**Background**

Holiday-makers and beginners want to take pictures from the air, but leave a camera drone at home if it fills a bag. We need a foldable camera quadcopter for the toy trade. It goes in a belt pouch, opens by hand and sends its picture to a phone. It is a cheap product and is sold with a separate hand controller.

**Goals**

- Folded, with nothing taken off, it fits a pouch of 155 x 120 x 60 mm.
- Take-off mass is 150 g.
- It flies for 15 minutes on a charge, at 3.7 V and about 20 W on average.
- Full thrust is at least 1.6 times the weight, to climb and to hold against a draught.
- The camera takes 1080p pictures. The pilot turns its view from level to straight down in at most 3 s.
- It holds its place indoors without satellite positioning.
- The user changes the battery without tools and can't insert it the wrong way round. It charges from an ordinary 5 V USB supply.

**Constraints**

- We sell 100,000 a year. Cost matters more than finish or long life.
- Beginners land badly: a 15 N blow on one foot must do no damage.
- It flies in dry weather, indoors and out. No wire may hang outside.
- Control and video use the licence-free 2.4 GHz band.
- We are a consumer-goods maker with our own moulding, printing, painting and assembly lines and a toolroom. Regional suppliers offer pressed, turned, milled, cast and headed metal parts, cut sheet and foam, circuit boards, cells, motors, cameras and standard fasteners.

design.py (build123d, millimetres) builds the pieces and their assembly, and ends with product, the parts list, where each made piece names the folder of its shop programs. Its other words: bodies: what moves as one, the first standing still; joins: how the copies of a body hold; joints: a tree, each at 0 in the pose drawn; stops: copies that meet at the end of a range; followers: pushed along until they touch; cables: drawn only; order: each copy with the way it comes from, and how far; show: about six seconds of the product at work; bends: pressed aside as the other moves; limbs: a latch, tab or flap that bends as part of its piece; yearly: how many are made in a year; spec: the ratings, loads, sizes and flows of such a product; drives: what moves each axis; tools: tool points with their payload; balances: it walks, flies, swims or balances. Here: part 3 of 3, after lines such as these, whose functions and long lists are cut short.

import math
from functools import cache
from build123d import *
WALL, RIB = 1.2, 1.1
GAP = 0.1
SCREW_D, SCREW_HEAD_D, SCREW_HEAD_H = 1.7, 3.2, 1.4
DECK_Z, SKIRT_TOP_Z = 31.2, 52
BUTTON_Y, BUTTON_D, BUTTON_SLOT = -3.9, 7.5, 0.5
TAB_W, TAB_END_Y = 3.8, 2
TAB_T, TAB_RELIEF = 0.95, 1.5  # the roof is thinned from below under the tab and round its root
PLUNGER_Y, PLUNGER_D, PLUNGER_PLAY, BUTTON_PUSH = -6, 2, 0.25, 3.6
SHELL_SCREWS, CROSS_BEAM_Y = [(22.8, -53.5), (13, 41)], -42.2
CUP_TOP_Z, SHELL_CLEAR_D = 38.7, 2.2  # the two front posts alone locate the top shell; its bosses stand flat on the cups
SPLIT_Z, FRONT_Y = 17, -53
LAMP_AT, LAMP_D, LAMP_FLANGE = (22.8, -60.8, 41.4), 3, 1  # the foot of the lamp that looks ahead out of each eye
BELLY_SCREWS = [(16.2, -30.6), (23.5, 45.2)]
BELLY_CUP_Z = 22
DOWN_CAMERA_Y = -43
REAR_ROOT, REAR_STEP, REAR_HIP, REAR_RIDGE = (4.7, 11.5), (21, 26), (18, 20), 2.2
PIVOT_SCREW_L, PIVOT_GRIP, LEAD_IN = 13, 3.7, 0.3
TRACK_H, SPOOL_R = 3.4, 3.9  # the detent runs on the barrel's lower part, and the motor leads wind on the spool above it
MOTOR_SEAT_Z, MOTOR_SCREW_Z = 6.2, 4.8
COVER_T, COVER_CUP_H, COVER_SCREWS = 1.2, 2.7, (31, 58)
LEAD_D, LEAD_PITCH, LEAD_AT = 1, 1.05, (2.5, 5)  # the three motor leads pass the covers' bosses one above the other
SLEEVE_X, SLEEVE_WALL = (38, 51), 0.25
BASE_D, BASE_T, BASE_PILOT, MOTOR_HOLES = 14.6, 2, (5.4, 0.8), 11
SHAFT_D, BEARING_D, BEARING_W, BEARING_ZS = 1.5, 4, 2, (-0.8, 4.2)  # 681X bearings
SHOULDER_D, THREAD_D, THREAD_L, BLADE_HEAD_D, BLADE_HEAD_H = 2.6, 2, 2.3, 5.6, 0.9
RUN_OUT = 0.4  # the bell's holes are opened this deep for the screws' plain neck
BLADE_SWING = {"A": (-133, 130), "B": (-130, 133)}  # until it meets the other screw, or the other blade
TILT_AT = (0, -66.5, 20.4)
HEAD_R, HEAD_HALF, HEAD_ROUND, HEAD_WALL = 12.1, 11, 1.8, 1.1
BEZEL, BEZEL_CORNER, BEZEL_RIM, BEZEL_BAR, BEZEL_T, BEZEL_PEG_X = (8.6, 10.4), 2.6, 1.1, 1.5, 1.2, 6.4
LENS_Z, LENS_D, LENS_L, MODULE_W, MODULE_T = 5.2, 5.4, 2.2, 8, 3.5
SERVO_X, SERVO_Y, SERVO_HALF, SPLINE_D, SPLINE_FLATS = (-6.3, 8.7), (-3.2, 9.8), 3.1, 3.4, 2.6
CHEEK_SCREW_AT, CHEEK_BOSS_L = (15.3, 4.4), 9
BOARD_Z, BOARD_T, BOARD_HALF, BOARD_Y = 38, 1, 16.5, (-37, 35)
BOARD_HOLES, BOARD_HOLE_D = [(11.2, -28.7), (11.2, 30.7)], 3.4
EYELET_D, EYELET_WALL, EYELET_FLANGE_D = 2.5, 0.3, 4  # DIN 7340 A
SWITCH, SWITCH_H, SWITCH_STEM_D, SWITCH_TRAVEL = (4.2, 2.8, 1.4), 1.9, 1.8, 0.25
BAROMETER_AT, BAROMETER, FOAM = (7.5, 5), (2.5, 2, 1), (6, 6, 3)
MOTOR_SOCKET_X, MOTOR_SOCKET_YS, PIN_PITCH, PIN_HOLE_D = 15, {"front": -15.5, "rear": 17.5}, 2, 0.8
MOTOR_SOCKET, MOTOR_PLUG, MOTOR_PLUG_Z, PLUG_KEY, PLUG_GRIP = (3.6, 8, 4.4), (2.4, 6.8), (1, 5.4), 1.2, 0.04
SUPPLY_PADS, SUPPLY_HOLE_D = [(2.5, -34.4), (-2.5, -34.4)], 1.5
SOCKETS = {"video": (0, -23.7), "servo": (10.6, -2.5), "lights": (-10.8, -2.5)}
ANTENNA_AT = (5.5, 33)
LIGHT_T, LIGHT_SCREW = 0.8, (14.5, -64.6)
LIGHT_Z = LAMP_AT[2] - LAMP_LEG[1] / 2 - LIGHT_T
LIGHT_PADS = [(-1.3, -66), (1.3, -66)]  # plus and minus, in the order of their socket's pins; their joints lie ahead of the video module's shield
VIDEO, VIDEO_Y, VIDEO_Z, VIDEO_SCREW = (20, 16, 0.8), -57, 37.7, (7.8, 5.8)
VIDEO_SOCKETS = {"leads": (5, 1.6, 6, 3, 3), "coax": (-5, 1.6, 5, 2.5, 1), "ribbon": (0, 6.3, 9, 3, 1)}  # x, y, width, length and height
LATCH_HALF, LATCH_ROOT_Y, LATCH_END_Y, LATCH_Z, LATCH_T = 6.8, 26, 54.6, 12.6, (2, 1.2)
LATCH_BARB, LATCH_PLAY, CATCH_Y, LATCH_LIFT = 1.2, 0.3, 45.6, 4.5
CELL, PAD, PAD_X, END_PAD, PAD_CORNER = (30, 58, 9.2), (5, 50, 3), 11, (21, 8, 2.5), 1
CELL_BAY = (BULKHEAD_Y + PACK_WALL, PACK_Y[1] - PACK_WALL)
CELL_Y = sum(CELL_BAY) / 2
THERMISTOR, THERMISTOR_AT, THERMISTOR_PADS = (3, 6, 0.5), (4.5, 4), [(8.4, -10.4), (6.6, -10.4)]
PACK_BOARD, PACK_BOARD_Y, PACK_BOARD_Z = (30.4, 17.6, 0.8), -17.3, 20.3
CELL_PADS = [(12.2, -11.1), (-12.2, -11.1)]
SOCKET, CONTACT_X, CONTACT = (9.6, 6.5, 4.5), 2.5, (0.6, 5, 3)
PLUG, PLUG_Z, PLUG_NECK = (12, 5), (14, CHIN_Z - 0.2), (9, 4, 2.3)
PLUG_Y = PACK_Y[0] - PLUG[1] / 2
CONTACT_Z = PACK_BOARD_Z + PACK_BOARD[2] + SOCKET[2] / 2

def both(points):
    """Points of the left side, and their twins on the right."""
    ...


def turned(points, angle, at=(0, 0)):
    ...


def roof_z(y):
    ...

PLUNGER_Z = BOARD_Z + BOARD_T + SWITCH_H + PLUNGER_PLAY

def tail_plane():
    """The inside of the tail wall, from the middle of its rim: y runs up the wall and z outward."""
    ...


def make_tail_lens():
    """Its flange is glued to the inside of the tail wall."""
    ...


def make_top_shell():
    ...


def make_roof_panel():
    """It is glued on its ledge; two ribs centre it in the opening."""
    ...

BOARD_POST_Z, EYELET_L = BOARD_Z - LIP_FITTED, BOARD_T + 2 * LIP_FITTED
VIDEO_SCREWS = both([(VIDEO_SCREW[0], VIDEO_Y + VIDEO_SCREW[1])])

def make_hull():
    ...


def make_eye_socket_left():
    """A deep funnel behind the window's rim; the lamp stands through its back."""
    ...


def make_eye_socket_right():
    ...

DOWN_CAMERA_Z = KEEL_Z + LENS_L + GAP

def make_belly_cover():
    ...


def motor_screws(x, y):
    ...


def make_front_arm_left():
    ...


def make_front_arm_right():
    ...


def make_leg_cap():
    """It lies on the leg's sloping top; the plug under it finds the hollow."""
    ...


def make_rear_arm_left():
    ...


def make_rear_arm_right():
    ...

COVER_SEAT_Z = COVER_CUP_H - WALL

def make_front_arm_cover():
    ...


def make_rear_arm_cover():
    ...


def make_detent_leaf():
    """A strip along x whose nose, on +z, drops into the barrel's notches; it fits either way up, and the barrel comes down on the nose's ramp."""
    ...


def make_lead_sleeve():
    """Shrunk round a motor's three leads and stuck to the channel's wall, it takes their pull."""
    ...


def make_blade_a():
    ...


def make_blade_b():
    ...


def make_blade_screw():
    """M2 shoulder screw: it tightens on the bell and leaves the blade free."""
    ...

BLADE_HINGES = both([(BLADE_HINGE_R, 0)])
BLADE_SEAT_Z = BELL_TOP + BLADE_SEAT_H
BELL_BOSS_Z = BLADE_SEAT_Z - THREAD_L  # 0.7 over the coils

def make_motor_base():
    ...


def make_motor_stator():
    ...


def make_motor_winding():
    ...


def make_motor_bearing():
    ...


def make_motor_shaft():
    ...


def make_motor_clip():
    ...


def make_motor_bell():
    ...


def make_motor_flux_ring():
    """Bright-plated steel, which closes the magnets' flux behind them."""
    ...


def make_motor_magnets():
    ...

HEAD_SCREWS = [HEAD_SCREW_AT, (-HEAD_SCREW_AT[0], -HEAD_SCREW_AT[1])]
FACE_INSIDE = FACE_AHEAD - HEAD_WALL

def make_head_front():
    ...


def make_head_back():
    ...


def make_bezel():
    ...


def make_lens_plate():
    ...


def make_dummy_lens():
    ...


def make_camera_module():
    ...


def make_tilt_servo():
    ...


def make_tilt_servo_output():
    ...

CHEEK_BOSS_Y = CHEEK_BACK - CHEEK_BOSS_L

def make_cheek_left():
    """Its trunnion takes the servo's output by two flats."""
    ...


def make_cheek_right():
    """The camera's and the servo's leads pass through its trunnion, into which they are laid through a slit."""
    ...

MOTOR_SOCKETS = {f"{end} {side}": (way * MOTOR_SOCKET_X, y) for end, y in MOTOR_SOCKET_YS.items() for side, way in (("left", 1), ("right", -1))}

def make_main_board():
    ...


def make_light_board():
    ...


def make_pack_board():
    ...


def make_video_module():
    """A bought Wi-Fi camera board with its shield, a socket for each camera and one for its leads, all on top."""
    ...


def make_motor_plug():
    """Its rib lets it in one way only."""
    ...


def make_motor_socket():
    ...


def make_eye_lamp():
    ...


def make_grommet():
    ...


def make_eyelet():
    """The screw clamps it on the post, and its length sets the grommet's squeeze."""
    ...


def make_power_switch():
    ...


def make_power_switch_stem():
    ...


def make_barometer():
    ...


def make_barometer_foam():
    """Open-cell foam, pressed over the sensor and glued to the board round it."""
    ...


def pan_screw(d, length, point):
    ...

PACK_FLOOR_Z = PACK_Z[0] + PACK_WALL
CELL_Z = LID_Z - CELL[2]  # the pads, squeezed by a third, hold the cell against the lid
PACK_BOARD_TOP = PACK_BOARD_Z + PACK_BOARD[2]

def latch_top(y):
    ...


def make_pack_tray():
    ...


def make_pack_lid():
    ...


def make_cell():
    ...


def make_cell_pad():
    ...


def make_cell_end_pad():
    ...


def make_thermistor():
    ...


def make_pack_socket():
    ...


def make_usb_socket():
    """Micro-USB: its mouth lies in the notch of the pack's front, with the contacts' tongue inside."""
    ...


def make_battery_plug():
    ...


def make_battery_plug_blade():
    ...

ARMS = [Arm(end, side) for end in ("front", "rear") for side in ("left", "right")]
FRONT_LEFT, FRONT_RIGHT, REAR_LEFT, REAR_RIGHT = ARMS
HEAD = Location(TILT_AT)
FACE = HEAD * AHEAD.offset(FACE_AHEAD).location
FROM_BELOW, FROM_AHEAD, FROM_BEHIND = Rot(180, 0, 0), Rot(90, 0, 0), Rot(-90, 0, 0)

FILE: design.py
if __name__ == "__main__":
    screw, board_screw, light_screw, pivot_screw = [pan_screw(SCREW_D, length, 1.3) for length in (5, 7, 4.5, PIVOT_SCREW_L)]
    motor_screw = pan_screw(1.6, 3, 0.2)
    assembly = Compound(children=[
        Location() * make_hull(),  # Hull-1
        Location() * make_top_shell(),  # Top shell-1

        Location() * make_roof_panel(),  # Roof panel-1
        Location() * make_belly_cover(),  # Belly cover-1
        Location() * make_eye_socket_left(),  # Eye socket left-1
        Location() * make_eye_socket_right(),  # Eye socket right-1
        tail_plane().location * make_tail_lens(),  # Tail lens-1
        *[Pos(x, y, CUP_TOP_Z - WALL) * FROM_BELOW * screw for x, y in both(SHELL_SCREWS)],  # Shell screw
        *[Pos(way * x, y, z - WALL) * FROM_BELOW * screw for (x, y), z in zip(BELLY_SCREWS, (BELLY_CUP_Z, SPLIT_Z)) for way in (1, -1)],  # Belly screw
        FRONT_LEFT.place * make_front_arm_left(),  # Front arm left-1
        FRONT_RIGHT.place * make_front_arm_right(),  # Front arm right-1
        REAR_LEFT.place * make_rear_arm_left(),  # Rear arm left-1
        REAR_RIGHT.place * make_rear_arm_right(),  # Rear arm right-1
        *[arm.beam * make_front_arm_cover() for arm in ARMS[:2]],  # Front arm cover
        *[arm.beam * make_rear_arm_cover() for arm in ARMS[2:]],  # Rear arm cover
        *[arm.beam * Pos(x, 0, COVER_SEAT_Z) * FROM_BELOW * screw for arm in ARMS for x in COVER_SCREWS],  # Cover screw
        *[arm.leg_cap * make_leg_cap() for arm in ARMS[:2]],  # Leg cap
        *[arm.leaf * make_detent_leaf() for arm in ARMS],  # Detent leaf
        *[arm.pivot_screw * FROM_BELOW * pivot_screw for arm in ARMS],  # Pivot screw
        *[arm.beam * Pos(0, arm.way * LEAD_AT[0], LEAD_AT[1]) * make_lead_sleeve() for arm in ARMS],  # Lead sleeve
        *[arm.motor * make_motor_base() for arm in ARMS],  # Motor base
        *[arm.motor * make_motor_stator() for arm in ARMS],  # Motor stator
        *[arm.motor * make_motor_winding() for arm in ARMS],  # Motor winding
        *[arm.motor * Pos(0, 0, z) * make_motor_bearing() for arm in ARMS for z in BEARING_ZS],  # Motor bearing
        *[arm.rotor * make_motor_shaft() for arm in ARMS],  # Motor shaft
        *[arm.rotor * make_motor_clip() for arm in ARMS],  # Motor clip
        *[arm.rotor * make_motor_bell() for arm in ARMS],  # Motor bell
        *[arm.rotor * make_motor_flux_ring() for arm in ARMS],  # Motor flux ring
        *[arm.rotor * make_motor_magnets() for arm in ARMS],  # Motor magnets
        *[arm.motor * Pos(x, y, MOTOR_SCREW_Z - MOTOR_SEAT_Z) * FROM_BELOW * motor_screw for arm in ARMS for x, y in motor_screws(0, 0)],  # Motor screw
        *[place * make_blade_a() for arm in ARMS if arm.hand == "A" for place in arm.blades],  # Blade A
        *[place * make_blade_b() for arm in ARMS if arm.hand == "B" for place in arm.blades],  # Blade B
        *[place * make_blade_screw() for arm in ARMS for place in arm.blades],  # Blade screw
        HEAD * make_cheek_left(),  # Cheek left-1
        HEAD * make_cheek_right(),  # Cheek right-1
        *[HEAD * Pos(x, CHEEK_BOSS_Y - WALL, z) * FROM_AHEAD * screw for x, z in both([CHEEK_SCREW_AT])],  # Cheek screw
        HEAD * make_head_front(),  # Head front-1
        HEAD * make_head_back(),  # Head back-1
        *[HEAD * Pos(x, WALL, z) * FROM_BEHIND * screw for x, z in HEAD_SCREWS],  # Head screw
        FACE * make_bezel(),  # Bezel-1
        *[FACE * Rot(0, 0, angle) * make_lens_plate() for angle in (0, 180)],  # Lens plate
        FACE * Pos(0, -LENS_Z, -HEAD_WALL) * make_dummy_lens(),  # Dummy lens-1
        FACE * Pos(0, LENS_Z, -HEAD_WALL) * make_camera_module(),  # Nose camera-1
        HEAD * make_tilt_servo(),  # Tilt servo-1
        HEAD * make_tilt_servo_output(),  # Tilt servo output-1
        Pos(0, DOWN_CAMERA_Y, DOWN_CAMERA_Z) * FROM_BELOW * make_camera_module(),  # Down camera-1
        Pos(0, VIDEO_Y, VIDEO_Z) * make_video_module(),  # Video module-1
        *[Pos(x, y, VIDEO_Z + VIDEO[2]) * screw for x, y in VIDEO_SCREWS],  # Video screw
        Pos(0, 0, BOARD_Z) * make_main_board(),  # Main board-1
        *[arm.socket * make_motor_socket() for arm in ARMS],  # Motor socket
        *[arm.socket * make_motor_plug() for arm in ARMS],  # Motor plug
        *[Pos(x, y, BOARD_Z) * make_grommet() for x, y in both(BOARD_HOLES)],  # Grommet
        *[Pos(x, y, BOARD_POST_Z) * make_eyelet() for x, y in both(BOARD_HOLES)],  # Eyelet
        *[Pos(x, y, BOARD_POST_Z + EYELET_L + EYELET_WALL) * board_screw for x, y in both(BOARD_HOLES)],  # Board screw
        Pos(0, PLUNGER_Y, BOARD_Z + BOARD_T) * make_power_switch(),  # Power switch-1
        Pos(0, PLUNGER_Y, BOARD_Z + BOARD_T) * make_power_switch_stem(),  # Power switch stem-1
        Pos(*BAROMETER_AT, BOARD_Z + BOARD_T) * make_barometer(),  # Barometer-1
        Pos(*BAROMETER_AT, BOARD_Z + BOARD_T) * make_barometer_foam(),  # Barometer foam-1
        Pos(0, 0, LIGHT_Z) * make_light_board(),  # Light board-1
        *[Pos(*place) * FROM_AHEAD * make_eye_lamp() for place in both([LAMP_AT])],  # Eye lamp
        *[Pos(x, y, LIGHT_Z + LIGHT_T) * light_screw for x, y in both([LIGHT_SCREW])],  # Light screw
        Location() * make_battery_plug(),  # Battery plug-1
        *[Pos(x, 0) * make_battery_plug_blade() for x in (CONTACT_X, -CONTACT_X)],  # Battery plug blade
        Location() * make_pack_tray(),  # Pack tray-1
        Location() * make_pack_lid(),  # Pack lid-1
        Pos(0, CELL_Y, CELL_Z) * make_cell(),  # Cell-1
        *[Pos(x, CELL_Y, PACK_FLOOR_Z) * make_cell_pad() for x in (PAD_X, -PAD_X)],  # Cell pad
        *[Pos(0, y, CELL_Z + CELL[2] / 2 - 0.3) * turn * make_cell_end_pad() for y, turn in zip(CELL_BAY, (FROM_BEHIND, FROM_AHEAD))],  # Cell end pad
        Pos(*THERMISTOR_AT, CELL_Z) * make_thermistor(),  # Thermistor-1
        Pos(0, 0, PACK_BOARD_Z) * make_pack_board(),  # Pack board-1
        Location() * make_pack_socket(),  # Pack socket-1
        Location() * make_usb_socket(),  # USB socket-1
    ])


# ---- The product
def copies(name, *numbers):
    return [f"{name}-{number}" for number in numbers]


def pair(name, number):
    """The two copies that belong to the arm of this number."""
    return copies(name, 2 * number - 1, 2 * number)


def spot(place, x=0, y=0, z=0):
    return [round(value, 2) for value in (place * Pos(x, y, z)).position]


def moulded(name, material="ABS", finish="#4b4b4d plastic", **more):
    return {name: {"folder": name.lower().replace(" ", "_"), "material": material, "finish": finish, **more}}


def bought(name, what, material, finish, grams, **more):
    return {name: {"bought": what, "material": material, "finish": finish, "grams": grams, **more}}


def tapped(places, d, pitch, start, end):
    return [{"male": False, "d": d, "pitch": pitch, "from": [*place, start], "to": [*place, end]} for place in places]


def lead(d, colour, *runs):
    return {"d": d, "finish": f"{colour} plastic", "through": [[body, [round(v, 2) for v in point]] for body, points in runs for point in points]}


def put(names, way, travel=30):
    return {"put": names if isinstance(names, list) else [names], "from": [round(v, 4) for v in way], "travel": travel}


UP, DOWN, FORE, AFT, LEFT, RIGHT = [0, 0, 1], [0, 0, -1], [0, -1, 0], [0, 1, 0], [1, 0, 0], [-1, 0, 0]
MOTOR = "brushless outrunner motor 1403, N42H magnets, 5000 rpm/V, 0.14 ohm, 3.7 V 15 W"
SERVO = "micro servo 2 g with nylon gears, 3.7 V 0.4 W, 0.02 N m"
SWITCH_NAME = "tactile switch KMR2, 4.2 x 2.8, 2 N"
PLUG_NAME = "battery blade plug, 2 poles, 20 A"
DARK, STEEL = "#333335 plastic", "blackened steel"
PIECES = {}
for entry in (
        *map(moulded, ("Hull", "Top shell", "Roof panel", "Belly cover", "Front arm left", "Front arm right", "Rear arm left", "Rear arm right",
                       "Front arm cover", "Rear arm cover", "Leg cap", "Pack tray", "Pack lid")),
        *[moulded(name, finish=DARK) for name in ("Cheek left", "Cheek right", "Head front", "Head back")],
        *[moulded(name, finish="#2a2a2c plastic") for name in ("Eye socket left", "Eye socket right")],
        moulded("Tail lens", "PC", "clear"),
        *[moulded(name, "PA6-GF30", "#58585a plastic") for name in ("Blade A", "Blade B")],
        moulded("Detent leaf", "acetal (POM)", "black plastic", flexible=True),
        moulded("Bezel", finish="silver paint"),
        moulded("Lens plate", finish="#111112 plastic"),
        moulded("Dummy lens", "PC", "#56625d plastic"),
        moulded("Blade screw", "cold-heading steel C10C", STEEL, threads=[{"male": True, "d": THREAD_D, "pitch": 0.4, "from": [0, 0, 0], "to": [0, 0, -THREAD_L]}]),
        *[moulded(name, "foam", "black foam") for name in ("Barometer foam", "Cell pad", "Cell end pad")],
        *[moulded(name, "FR4", "black plastic") for name in ("Main board", "Light board", "Pack board")],
        *[{name: {"bought": "TAPPING 1.7x5", "finish": STEEL}} for name in ("Shell screw", "Belly screw", "Cover screw", "Cheek screw", "Head screw", "Video screw")],
        {"Board screw": {"bought": "TAPPING 1.7x7"}, "Light screw": {"bought": "TAPPING 1.7x4.5"}, "Motor screw": {"bought": "ISO7045 M1.6x3", "finish": STEEL}},
        {"Pivot screw": {"bought": f"TAPPING 1.7x{PIVOT_SCREW_L}", "finish": STEEL}, "Eye lamp": {"bought": "LED 3", "finish": "white plastic"}},
        bought("Motor socket", "wire-to-board socket, keyed, 3 poles at 2.0, 4 A", "PA6", "white plastic", 0.14),
        bought("Motor plug", "wire-to-board crimp plug, keyed, 3 poles at 2.0, 4 A", "PA6", "white plastic", 0.15),
        bought("Thermistor", "film NTC thermistor 10k with leads", "PET", "amber plastic", 0.03),
        bought("Lead sleeve", "heat-shrink sleeve 3.2, 13 long", "PVC", "black plastic", 0.04),
        bought("Motor base", MOTOR, "aluminium 6061-T6", "aluminium", 0.7, threads=tapped(motor_screws(0, 0), 1.6, 0.35, 0, BASE_T)),
        bought("Motor stator", MOTOR, "electrical steel M270-35A", "#3c4a40 paint", 1.4),
        bought("Motor winding", MOTOR, "copper", "copper", 1.3),
        bought("Motor bearing", MOTOR, "bearing steel 100Cr6", "steel", 0.13),
        bought("Motor shaft", MOTOR, "stainless steel 420", STEEL, 0.13),
        bought("Motor clip", MOTOR, "spring steel", STEEL, 0.01),
        bought("Motor bell", MOTOR, "aluminium 6061-T6", "aluminium", 0.5, threads=tapped(BLADE_HINGES, THREAD_D, 0.4, BLADE_SEAT_Z - RUN_OUT, BELL_BOSS_Z)),
        bought("Motor flux ring", MOTOR, "mild steel S235", "zinc steel", 1.6),
        bought("Motor magnets", MOTOR, "neodymium", "nickel", 0.6),
        bought("Tilt servo", SERVO, "ABS", "black plastic", 1.9),
        bought("Tilt servo output", SERVO, "PA6", "white plastic", 0.1),
        bought("Nose camera", "camera module 8 x 8, 1080p, with micro-coax lead, 2.8 V 0.3 W", "PC", "#56625d plastic", 0.5),
        bought("Down camera", "camera module 8 x 8, VGA, with ribbon, 2.8 V 0.1 W", "PC", "#56625d plastic", 0.5),
        bought("Video module", "Wi-Fi video transmitter module for two cameras, with optical flow, 3.7 V 1 W", "FR4", "green plastic", 2),
        bought("Grommet", "damping grommet 2.5 x 5 for a 3.4 hole, silicone", "silicone", "grey rubber", 0.05),
        bought("Eyelet", "tubular rivet DIN 7340 A 2.5 x 0.3 x 3, as a spacer", "brass C260", "nickel", 0.08),
        bought("Power switch", SWITCH_NAME, "PA6", "steel", 0.04),
        bought("Power switch stem", SWITCH_NAME, "PA6", "black plastic", 0.01),
        bought("Barometer", "pressure sensor BMP280", "stainless steel 304", "steel", 0.01),
        bought("Battery plug", PLUG_NAME, "PA6", "black plastic", 1),
        bought("Battery plug blade", PLUG_NAME, "brass C260", "gold", 0.12),
        bought("Pack socket", "battery blade receptacle, 2 poles, 20 A", "PA6", "black plastic", 0.5),
        bought("USB socket", "micro-USB socket type B, 5 poles, for soldering on a board", "stainless steel 304", "steel", 0.3),
        bought("Cell", "lithium polymer pouch cell 923058, 3.7 V 1700 mAh 15 C", "aluminium laminate", "aluminium", 35)):
    PIECES.update(entry)

PADS = [*copies("Cell pad", 1, 2), *copies("Cell end pad", 1, 2)]
BODIES = {
    "frame": ["Hull-1"],
    "switch stem": ["Power switch stem-1"],
    "camera": ["Head front-1", "Head back-1", *copies("Head screw", 1, 2), "Bezel-1", *copies("Lens plate", 1, 2), "Dummy lens-1", "Nose camera-1", "Tilt servo-1"],
    "pack": ["Pack tray-1", "Pack lid-1", "Cell-1", *PADS, "Thermistor-1", "Pack board-1", "Pack socket-1", "USB socket-1"]}
JOINTS = [
    {"name": "camera tilt", "type": "hinge", "on": "frame", "moves": "camera", "at": list(TILT_AT), "axis": LEFT, "range": [0, 90]},
    {"name": "pack slide", "type": "slide", "on": "frame", "moves": "pack", "at": [0, 0, CONTACT_Z], "axis": AFT, "range": [0, 85], "comes_out": True,
     "after": {"pack latch": LATCH_LIFT}, "holds_by": ["Pack tray-1", "Belly cover-1"]},
    {"name": "switch stroke", "type": "slide", "on": "frame", "moves": "switch stem", "at": [0, PLUNGER_Y, PLUNGER_Z], "axis": DOWN, "range": [0, SWITCH_TRAVEL]}]
DRIVES = [{"joint": "camera tilt", "by": ["Tilt servo-1", "Tilt servo output-1"], "rated": 0.01, "peak": 0.02, "speed": 40}]
JOINS = [
    ["Roof panel-1", "Top shell-1", "glue"], ["Eye socket left-1", "Hull-1", "glue"], ["Eye socket right-1", "Hull-1", "glue"],
    *[[name, "Head front-1", "glue"] for name in ("Bezel-1", *copies("Lens plate", 1, 2), "Dummy lens-1", "Nose camera-1")],
    ["Down camera-1", "Belly cover-1", "glue"], ["Barometer foam-1", "Main board-1", "glue"], ["Tilt servo output-1", "Cheek left-1", "glue"],
    ["Power switch-1", "Main board-1", "solder"], ["Barometer-1", "Main board-1", "solder"], ["Pack socket-1", "Pack board-1", "solder"], ["USB socket-1", "Pack board-1", "solder"],
    ["Tail lens-1", "Top shell-1", "glue"], *[[lamp, "Light board-1", "solder"] for lamp in copies("Eye lamp", 1, 2)], ["Thermistor-1", "Cell-1", "glue"],
    ["Pack lid-1", "Pack tray-1", "weld"], *[[pad, "Pack tray-1", "glue"] for pad in PADS], *[[pad, "Cell-1", "glue"] for pad in PADS[:2]]]
STOPS, BENDS, MOTOR_LEADS, ARM_STEPS, BLADE_STEPS, STOWED = [], [], [], [], [], {}
STOW_SPLAY = 13
BOARD_TOP = BOARD_Z + BOARD_T


def motor_lead(arm, k):
    """One of a motor's three leads: along the channel, round the barrel's spool and over the detent to its plug.
    A front arm unwinds 9 mm of lead as it folds; a rear arm winds up as much, from a loop in the shoulder."""
    side, way, end = k * LEAD_PITCH, arm.way, arm.length
    along = [(end - 4.4, side, 8.3), (end - 5.9, side, 6.1), (end - 8.5, side * 0.9 + 0.3, 5 + side * 0.4), (end - 13, 1.8 + side * 0.4, 5 + side * 0.9),
             *[(at, LEAD_AT[0], LEAD_AT[1] + side) for at in (COVER_SCREWS[1] + 1, COVER_SCREWS[1] - 3, *SLEEVE_X[::-1], COVER_SCREWS[0] + 3, COVER_SCREWS[0] - 1)]]
    pin_y, ahead = MOTOR_SOCKETS[arm.name][1] + k * PIN_PITCH * (1 if arm.front else -1), -1 if arm.front else 1
    wound_z, top = TRACK_H + 0.1 + LEAD_D / 2 + LEAD_PITCH + side, BOARD_TOP + MOTOR_PLUG_Z[1]
    if arm.front:
        along += [(at, LEAD_AT[0] + GAP, wound_z) for at in (20, 9, 5.5)]
        wound = [(*turned([(SPOOL_R + 0.55, 0)], angle)[0], wound_z) for angle in (48, 72, 96, 120)]
        in_hull = [(21, -35.2, 39 + side), (17.5, -35.5, 41.2 + side), (14.8 - side * 0.3, -33.8, 43.2 + side), (14.4 - side * 0.8, -29, 45.4 + side * 0.6)]
    else:
        along += [(26, 1.5, 6.6 + side), (22, 0.2, 8.3 + side), *[(at, 0, 8.9 + side) for at in (17, 8, 5)], (2.2, 0, REAR_ROOT[0] + wound_z)]
        wound = [(0, SPOOL_R + 0.55, REAR_ROOT[0] + wound_z)]
        in_hull = [(20.7 + side * 0.4, 33.7, 22.9 + side * 0.8), (19.9 + side, 29.5, 22.6), (19.9 + side, 26, 23.8), (19.9 + side, 25.2, 26.6), (19.8 + side, 27.6, 28.7),
                   (19 + side * 0.8, 31.5 + side * 0.6, 28.6), (18 + side * 0.2, 34.6 + side, 30.6), (17.7, 35.4 + side, 35), (17.4, 35.2 + side, 39.5),
                   (15.9 - side * 0.5, 33 + side * 0.6, 43.5 + side * 0.5), (15.2 - side, 28.5, 46)]
    in_hull += [(MOTOR_SOCKET_X - side, pin_y + 5.5 * ahead, top + 2.7), (MOTOR_SOCKET_X - side * 0.8, pin_y + 2.2 * ahead, top + 2.8),
                (MOTOR_SOCKET_X - side * 0.2, pin_y + 0.4 * ahead, top + 1.5), (MOTOR_SOCKET_X, pin_y, top)]
    in_arm = [spot(place, a, way * b, c) for place, points in ((arm.beam, along), (arm.place, wound)) for a, b, c in points]
    return lead(LEAD_D, "black", (f"{arm.name} arm", in_arm), ("frame", [(way * a, b, c) for a, b, c in in_hull]))


for number, arm in enumerate(ARMS, 1):
    end, side = arm.name.title().split()
    beam, leaf, sleeve = f"{end} arm {side.lower()}-1", f"Detent leaf-{number}", f"Lead sleeve-{number}"
    cover = f"{end} arm cover-{(number - 1) % 2 + 1}"
    fixed = [*[f"Motor {part}-{number}" for part in ("base", "stator", "winding")], *pair("Motor bearing", number)]
    turning = [f"Motor {part}-{number}" for part in ("bell", "flux ring", "magnets", "shaft", "clip")]
    blades, cap = pair(f"Blade {arm.hand}", 1 if arm.front else 2), copies("Leg cap", number) * arm.front
    BODIES[f"{arm.name} arm"] = [beam, cover, sleeve, *cap, *fixed, *pair("Cover screw", number), *pair("Motor screw", number)]
    BODIES[f"{arm.name} rotor"] = [*turning, *pair("Blade screw", number)]
    # To stow an arm, its hub is turned across it and both blades are laid along it; a rear arm folds before the front one.
    # That is only the hand's order and locks nothing: the detent alone holds the arm, and lets go at about 0.7 N on the motor
    STOWED[arm.name] = {f"{arm.name} rotor": (90 + math.copysign(STOW_SPLAY, arm.fold) - arm.spin + arm.heading + 180) % 360 - 180,
                        f"{arm.name} blade 1": 90, f"{arm.name} blade 2": -90 - arm.lags[1]}
    JOINTS += [
        {"name": f"{arm.name} fold", "type": "hinge", "on": "frame", "moves": f"{arm.name} arm", "at": list(arm.pivot), "axis": UP,
         "range": sorted((0, arm.fold)), "holds_by": [leaf, beam], "after": STOWED[arm.name]},
        {"name": f"{arm.name} rotor", "type": "hinge", "on": f"{arm.name} arm", "moves": f"{arm.name} rotor", "at": spot(arm.motor), "axis": UP}]
    for k, (blade, place) in enumerate(zip(blades, arm.blades), 1):
        BODIES[f"{arm.name} blade {k}"] = [blade]
        JOINTS.append({"name": f"{arm.name} blade {k}", "type": "hinge", "on": f"{arm.name} rotor", "moves": f"{arm.name} blade {k}",
                       "at": spot(place), "axis": UP, "range": [end - arm.lags[k - 1] for end in BLADE_SWING[arm.hand]], "holds_by": "load"})
    # 5000 rpm/V gives 1.9 mN m an ampere. The blades take 3.3 mN m hovering at 8,000 rpm, and 6.3 at 11,000 rpm, where they lift 1.9 times the weight.
    # The motor can give 7 there: 3.7 V less 2.2 of back-EMF drives 4 A through 0.24 ohm of winding, leads and bridge, and 16 A through 0.033 of the pack
    DRIVES.append({"joint": f"{arm.name} rotor", "by": [f"Motor stator-{number}", f"Motor magnets-{number}"], "rated": 0.007, "peak": 0.009, "speed": 66000})
    STOPS += [{"joint": f"{arm.name} fold", "at": 0, "between": [beam, "Hull-1"]},
              {"joint": f"{arm.name} fold", "at": arm.fold, "between": [beam, "Top shell-1" if arm.front else "Hull-1"]}]
    BENDS.append([leaf, beam])
    JOINS += [[f"Motor socket-{number}", "Main board-1", "solder"], [f"Motor plug-{number}", f"Motor socket-{number}", "press"]]
    JOINS += [[name, beam, "glue"] for name in (sleeve, *cap)]
    # thread lock, which a driver breaks
    JOINS += [[screw, f"Motor {part}-{number}", "glue"] for name, part in (("Blade screw", "bell"), ("Motor screw", "base")) for screw in pair(name, number)]
    MOTOR_LEADS += [motor_lead(arm, k) for k in (-1, 0, 1)]
    ARM_STEPS.append({"group": f"{arm.name} arm", "steps": [
        {"put": [beam]}, *[put(name, Plane(arm.leg_cap).z_dir, 15) for name in cap], put(fixed + turning, UP), put(pair("Motor screw", number), DOWN, 45),
        put(sleeve, DOWN, 45), put(cover, DOWN, 45), put(pair("Cover screw", number), DOWN, 20)]})
    BLADE_STEPS += [put(blades, UP, 20), put(pair("Blade screw", number), UP, 20)]
for side in ("left", "right"):
    rear = next(arm for arm in ARMS if arm.name == f"rear {side}")
    front_fold = next(joint for joint in JOINTS if joint["name"] == f"front {side} fold")
    front_fold["after"] = {**STOWED[rear.name], f"{rear.name} fold": rear.fold, **front_fold["after"]}


def by_camera(*points):
    return [spot(HEAD, *point) for point in points]


def at_socket(name, aside=0):
    return (SOCKETS[name][0] + aside, SOCKETS[name][1], BOARD_TOP + 3)


def at_video(name):
    x, y, _, _, height = VIDEO_SOCKETS[name]
    return x, VIDEO_Y + y, VIDEO_Z + VIDEO[2] + height


def supply_lead(colour, x, y):
    """It swings forward in a free loop of 30 mm, so that the main board floats, and is soldered from above."""
    face = PLUG_Y - PLUG[1] / 2
    return lead(1.8, colour, ("frame", [(x, face, 26.5), (x, -38, 26.5), (x, -43, 28.3), (x, -45, 33), (x, -43.2, 38), (x, -38.5, BOARD_TOP + 1.1), (x, y, BOARD_TOP + 0.9)]))


def video_lead(colour, pin):
    way = [at_video("leads"), (5.3, -54.3, 43.8), (6.3, -50, 43.6), (7.2, -45.5, 40.6), (7.2, -41.5, 39.8), (6.4, -36, 42.4), (3.2, -30, 45.2), (0.5, -25.5, 45)]
    return lead(0.7, colour, ("frame", [*[(x + 0.8 * pin, y, z) for x, y, z in way], at_socket("video", pin)]))


def servo_lead(colour, pin):
    side = 0.55 * pin
    in_head = [(SERVO_X[0], 0.4 + side, -0.6), (-9, 0.2 + side, -0.6)]
    in_cheek = [(-12, 0.3 + side, -0.6), (-14.5 + side * 0.7, 2.3 + side * 0.7, -0.6), (-15.3 + side, 6, -0.5), (-15.3 + side, 14, -0.3)]
    in_hull = [(-14, -48.5, 22.6), (-9.5, -42, 27), (-7, -39.8, 32), (-6.4, -39, 39.5), (-4.5, -33, 46), (2, -22, 47), (7, -12, 46.5), (10, -5, 45.5)]
    return lead(0.5, colour, ("camera", by_camera(*in_head)), ("frame", [*by_camera(*in_cheek), *[(x + side, y, z) for x, y, z in in_hull], at_socket("servo", pin)]))


SPIN = {f"{arm.name} rotor": 1080 if arm.hand == "B" else -1080 for arm in ARMS}
product = {
    "name": "Folding camera quadcopter",
    "yearly": 100000,
    "pieces": PIECES,
    "bodies": BODIES,
    "joins": JOINS,
    "joints": JOINTS,
    "stops": STOPS,
    "bends": BENDS,
    "followers": [{"joint": "switch stroke", "between": ["Power switch stem-1", "power button"], "toward": -1}],
    "limbs": [
        {"name": "power button", "of": "Top shell-1", "at": [0, TAB_END_Y - GAP, roof_z(TAB_END_Y) - TAB_T / 2], "axis": LEFT, "range": [0, BUTTON_PUSH],
         "box": [[-BUTTON_D / 2 - GAP, BUTTON_Y - BUTTON_D / 2 - GAP, PLUNGER_Z - 1], [BUTTON_D / 2 + GAP, TAB_END_Y - GAP, SKIRT_TOP_Z]]},
        {"name": "pack latch", "of": "Pack tray-1", "at": [0, LATCH_ROOT_Y + GAP, LATCH_Z + LATCH_T[0] / 2], "axis": LEFT, "range": [0, LATCH_LIFT],
         "box": [[-LATCH_HALF - 0.3, LATCH_ROOT_Y + GAP, LATCH_Z - 2], [LATCH_HALF + 0.3, LATCH_END_Y + 1, latch_top(LATCH_ROOT_Y) + 0.3]]}],
    "drives": DRIVES,
    "tools": [{"on": "Nose camera-1", "at": spot(FACE, 0, LENS_Z, BEZEL_T), "payload_kg": 0}],
    "balances": True,
    # Rails: VBAT, 3.7 V from the cell through the pack's protection (trips from 26 A) and the blade plug, by 20 AWG leads, 5 A hovering and 16 A at peak,
    # which the flight controller reads on a shunt and limits to 18 A; VSW, 0.45 A, switched from VBAT by the flight controller, through a 1.1 A resettable fuse;
    # 3.3 V, 0.1 A, from the main board's regulator.
    # Each motor: its own sensorless bridge on the main board, 4 A at peak, by a keyed plug and three 26 AWG leads. No brake, no encoder.
    # A blocked rotor shows on the shunt and by its missing back-EMF, and its bridge is shut off.
    # Tilt servo: VSW and a pulse from the flight controller, 0.1 A, by three leads through the right trunnion.
    # Video module: VSW and a serial line, 0.3 A, by four leads; the down camera hangs on it by a ribbon. Nose lights: VSW, 0.02 A, by two leads.
    # Thermistor: taped under the cell, by two leads to the charger on the pack's board.
    # Inertial sensor, barometer, receiver and power switch stand on the main board. The switch wakes the controller, or makes it stop the motors,
    # cut VSW and the lights, and sleep; pulling the pack is the only hard disconnect.
    # The hand controller's stop key makes the flight controller shut off all four bridges at once. A watchdog resets it within 0.1 s if the firmware hangs;
    # pull-down resistors hold the bridges off meanwhile, and the motors then wait for the pilot's start.
    "cables": [
        *MOTOR_LEADS,
        *[supply_lead(colour, *pad) for colour, pad in zip(("red", "black"), SUPPLY_PADS)],
        *[lead(1.8, colour, ("pack", [(x, CELL_Y - CELL[1] / 2, 26), (x, y + 3, 25.4), (x, y + 0.6, 23.4), (x, y, PACK_BOARD_TOP)])) for colour, (x, y) in zip(("red", "black"), CELL_PADS)],
        *[lead(0.4, "white", ("pack", [(THERMISTOR_AT[0] + aside, THERMISTOR_AT[1] - THERMISTOR[1] / 2, CELL_Z - 0.3), (6 + aside, -2.5 + aside, 18.7), (10.5 + aside, -5 + aside, 18.6),
                                      (12 + aside, -7.7, 18.6), (11 + aside, -10.2 - aside, 18.6), (x + 1, y - 0.4, 18.9), (x, y, PACK_BOARD_Z)]))
          for aside, (x, y) in zip((-0.3, 0.3), THERMISTOR_PADS)],
        *[video_lead(colour, k - 1.5) for k, colour in enumerate(("red", "black", "white", "yellow"))],
        *[servo_lead(colour, k - 1) for k, colour in enumerate(("orange", "red", "brown"))],
        lead(1.2, "black", ("camera", by_camera((0, MODULE_T - FACE_INSIDE, LENS_Z + 1), (-1, -4.6, LENS_Z + 1), (-4.5, -1.8, 5.2), (-7.6, -0.6, 3), (-9, -0.5, 0.9))),
             ("frame", [*by_camera((-12, -0.4, 0.8), (-15, 0.6, 0.8), (-16.2, 5, 0.7), (-16.2, 14, 0.7)), (-16.2, -49.5, 21.3), (-14.4, -46.8, 21.3), (-11, -45.6, 23.5), (-7.2, -45, 30),
                        (-6.5, -45, 37), (-6, -47.5, 42.2), (-5.3, -52.2, 43), at_video("coax")])),
        lead(0.3, "amber", ("frame", [(0, DOWN_CAMERA_Y - MODULE_W / 2, 15.2), (0, -49.5, 16), (0, -49, 18.2), (0, -40, 19), (0, -38.5, 20.6), (0, -40, 22.2), (0, -47, 23.5),
                                     (0, -48.5, 27), (0, -47.3, 32), (0, -46.9, 37.5), (0, -47.6, 39), (0, at_video("ribbon")[1] + 1.5, VIDEO_Z + 1.3)])),
        *[lead(0.7, colour, ("frame", [(x, y, LIGHT_Z + LIGHT_T), (x - 0.5, y + 1.4, 44), (x / 2 - 8, -53, 44.6), (x / 2 - 10.6, -46.5, 41), (x / 2 - 10.6, -41.5, 39.8), (x / 2 - 9, -35, 43),
                                     (x / 2 - 7.5, -24, 44), (x / 2 - 10, -6, 45), at_socket("lights", x / 2.6)]))
          for colour, (x, y) in zip(("red", "black"), LIGHT_PADS)],
        # the aerials of the receiver and of the video module, each a quarter wave at 2.4 GHz, whose far ends are free
        lead(0.7, "white", ("frame", [(*ANTENNA_AT, BOARD_TOP), (6, 34.3, 42), (6.5, 38, 43.8), (3.5, 41.3, 44), (-3, 41.8, 44), (-8, 41.5, 42), (-9.8, 41, 36.5)])),
        lead(1, "grey", ("frame", [(-8.3, VIDEO_Y - 6, VIDEO_Z + VIDEO[2] + 0.5), (-8.3, -68, 39.2), (-5.5, -72, 40.2), (2, -72.8, 40.3), (12, -72, 39.9)]))],
    "order": [
        *ARM_STEPS,
        {"group": "main board", "steps": [
            {"put": ["Main board-1"]}, put(["Power switch-1", "Power switch stem-1"], UP, 10), put("Barometer-1", UP, 10), put(copies("Motor socket", 1, 2, 3, 4), UP, 10),
            put("Barometer foam-1", UP, 10), put(copies("Grommet", 1, 2, 3, 4), UP, 10), put(copies("Eyelet", 1, 2, 3, 4), UP, 10)]},
        {"group": "top", "steps": [{"put": ["Top shell-1"]}, put("Roof panel-1", UP, 10), put("Tail lens-1", -tail_plane().y_dir, 16)]},
        {"group": "lights", "steps": [{"put": ["Light board-1"]}, put(copies("Eye lamp", 1, 2), UP, 10)]},
        {"group": "camera", "steps": [
            {"put": ["Head front-1"]}, put(["Nose camera-1", "Dummy lens-1"], AFT), put("Bezel-1", FORE, 10), put(copies("Lens plate", 1, 2), FORE, 10),
            put(["Tilt servo-1", "Tilt servo output-1"], AFT), put("Head back-1", AFT), put(copies("Head screw", 1, 2), AFT),
            put("Cheek left-1", LEFT, 15), put("Cheek right-1", RIGHT, 15)]},
        {"group": "belly", "steps": [
            {"put": ["Belly cover-1"]}, put("Down camera-1", UP), put(["Battery plug-1", *copies("Battery plug blade", 1, 2)], UP),
            put(copies("Detent leaf", 3, 4), UP, 15), put("@rear left arm", UP), put("@rear right arm", UP)]},
        {"group": "cell", "steps": [{"put": ["Cell-1"]}, put("Thermistor-1", DOWN, 10)]},
        {"group": "pack", "steps": [
            {"put": ["Pack tray-1"]}, put(PADS[:2], UP, 20), put(PADS[2:], UP, 20), put("@cell", UP, 20), put("Pack board-1", UP, 20), put(["Pack socket-1", "USB socket-1"], UP, 20), put("Pack lid-1", UP, 20)]},
        {"put": ["Hull-1"]},
        put("Video module-1", UP, 20), put(copies("Video screw", 1, 2), UP, 20),
        put("@lights", UP, 20), put(copies("Light screw", 1, 2), UP, 20),
        put(["Eye socket left-1", "Eye socket right-1"], FORE, 15),
        put("@camera", FORE, 40), put(copies("Cheek screw", 1, 2), FORE),
        # the leads of the camera and of the belly are passed up through the hull's windows, with their plugs on
        put("@belly", DOWN), put([*copies("Belly screw", 1, 2, 3, 4), *copies("Pivot screw", 3, 4)], DOWN, 20),
        put("@main board", UP, 20), put(copies("Board screw", 1, 2, 3, 4), UP, 20),
        put(copies("Detent leaf", 1, 2), UP, 20), put("@front left arm", UP, 50), put("@front right arm", UP, 50),
        # all leads are plugged, and the two of the supply soldered, from above before the top goes on
        put(copies("Motor plug", 1, 2, 3, 4), UP, 10),
        put("@top", UP), put([*copies("Shell screw", 1, 2, 3, 4), *copies("Pivot screw", 1, 2)], DOWN, 40),
        *BLADE_STEPS,
        put("@pack", AFT, 90)],
    "show": [
        {"move": {**SPIN, "camera tilt": 80}, "seconds": 1.5, "steady": True},
        {"move": {**{name: 2 * turn for name, turn in SPIN.items()}, "camera tilt": 0}, "seconds": 1.5, "steady": True},
        {"move": {name: angle + 2 * SPIN.get(name, 0) for stowed in STOWED.values() for name, angle in stowed.items()}, "seconds": 0.8},
        {"move": {f"{arm.name} fold": arm.fold for arm in ARMS[2:]}, "seconds": 1.1},
        {"move": {f"{arm.name} fold": arm.fold for arm in ARMS[:2]}, "seconds": 1.1}],
    "spec": {"grams": 150, "volts": 3.7, "watts": 20, "run_hours": 0.25},
}
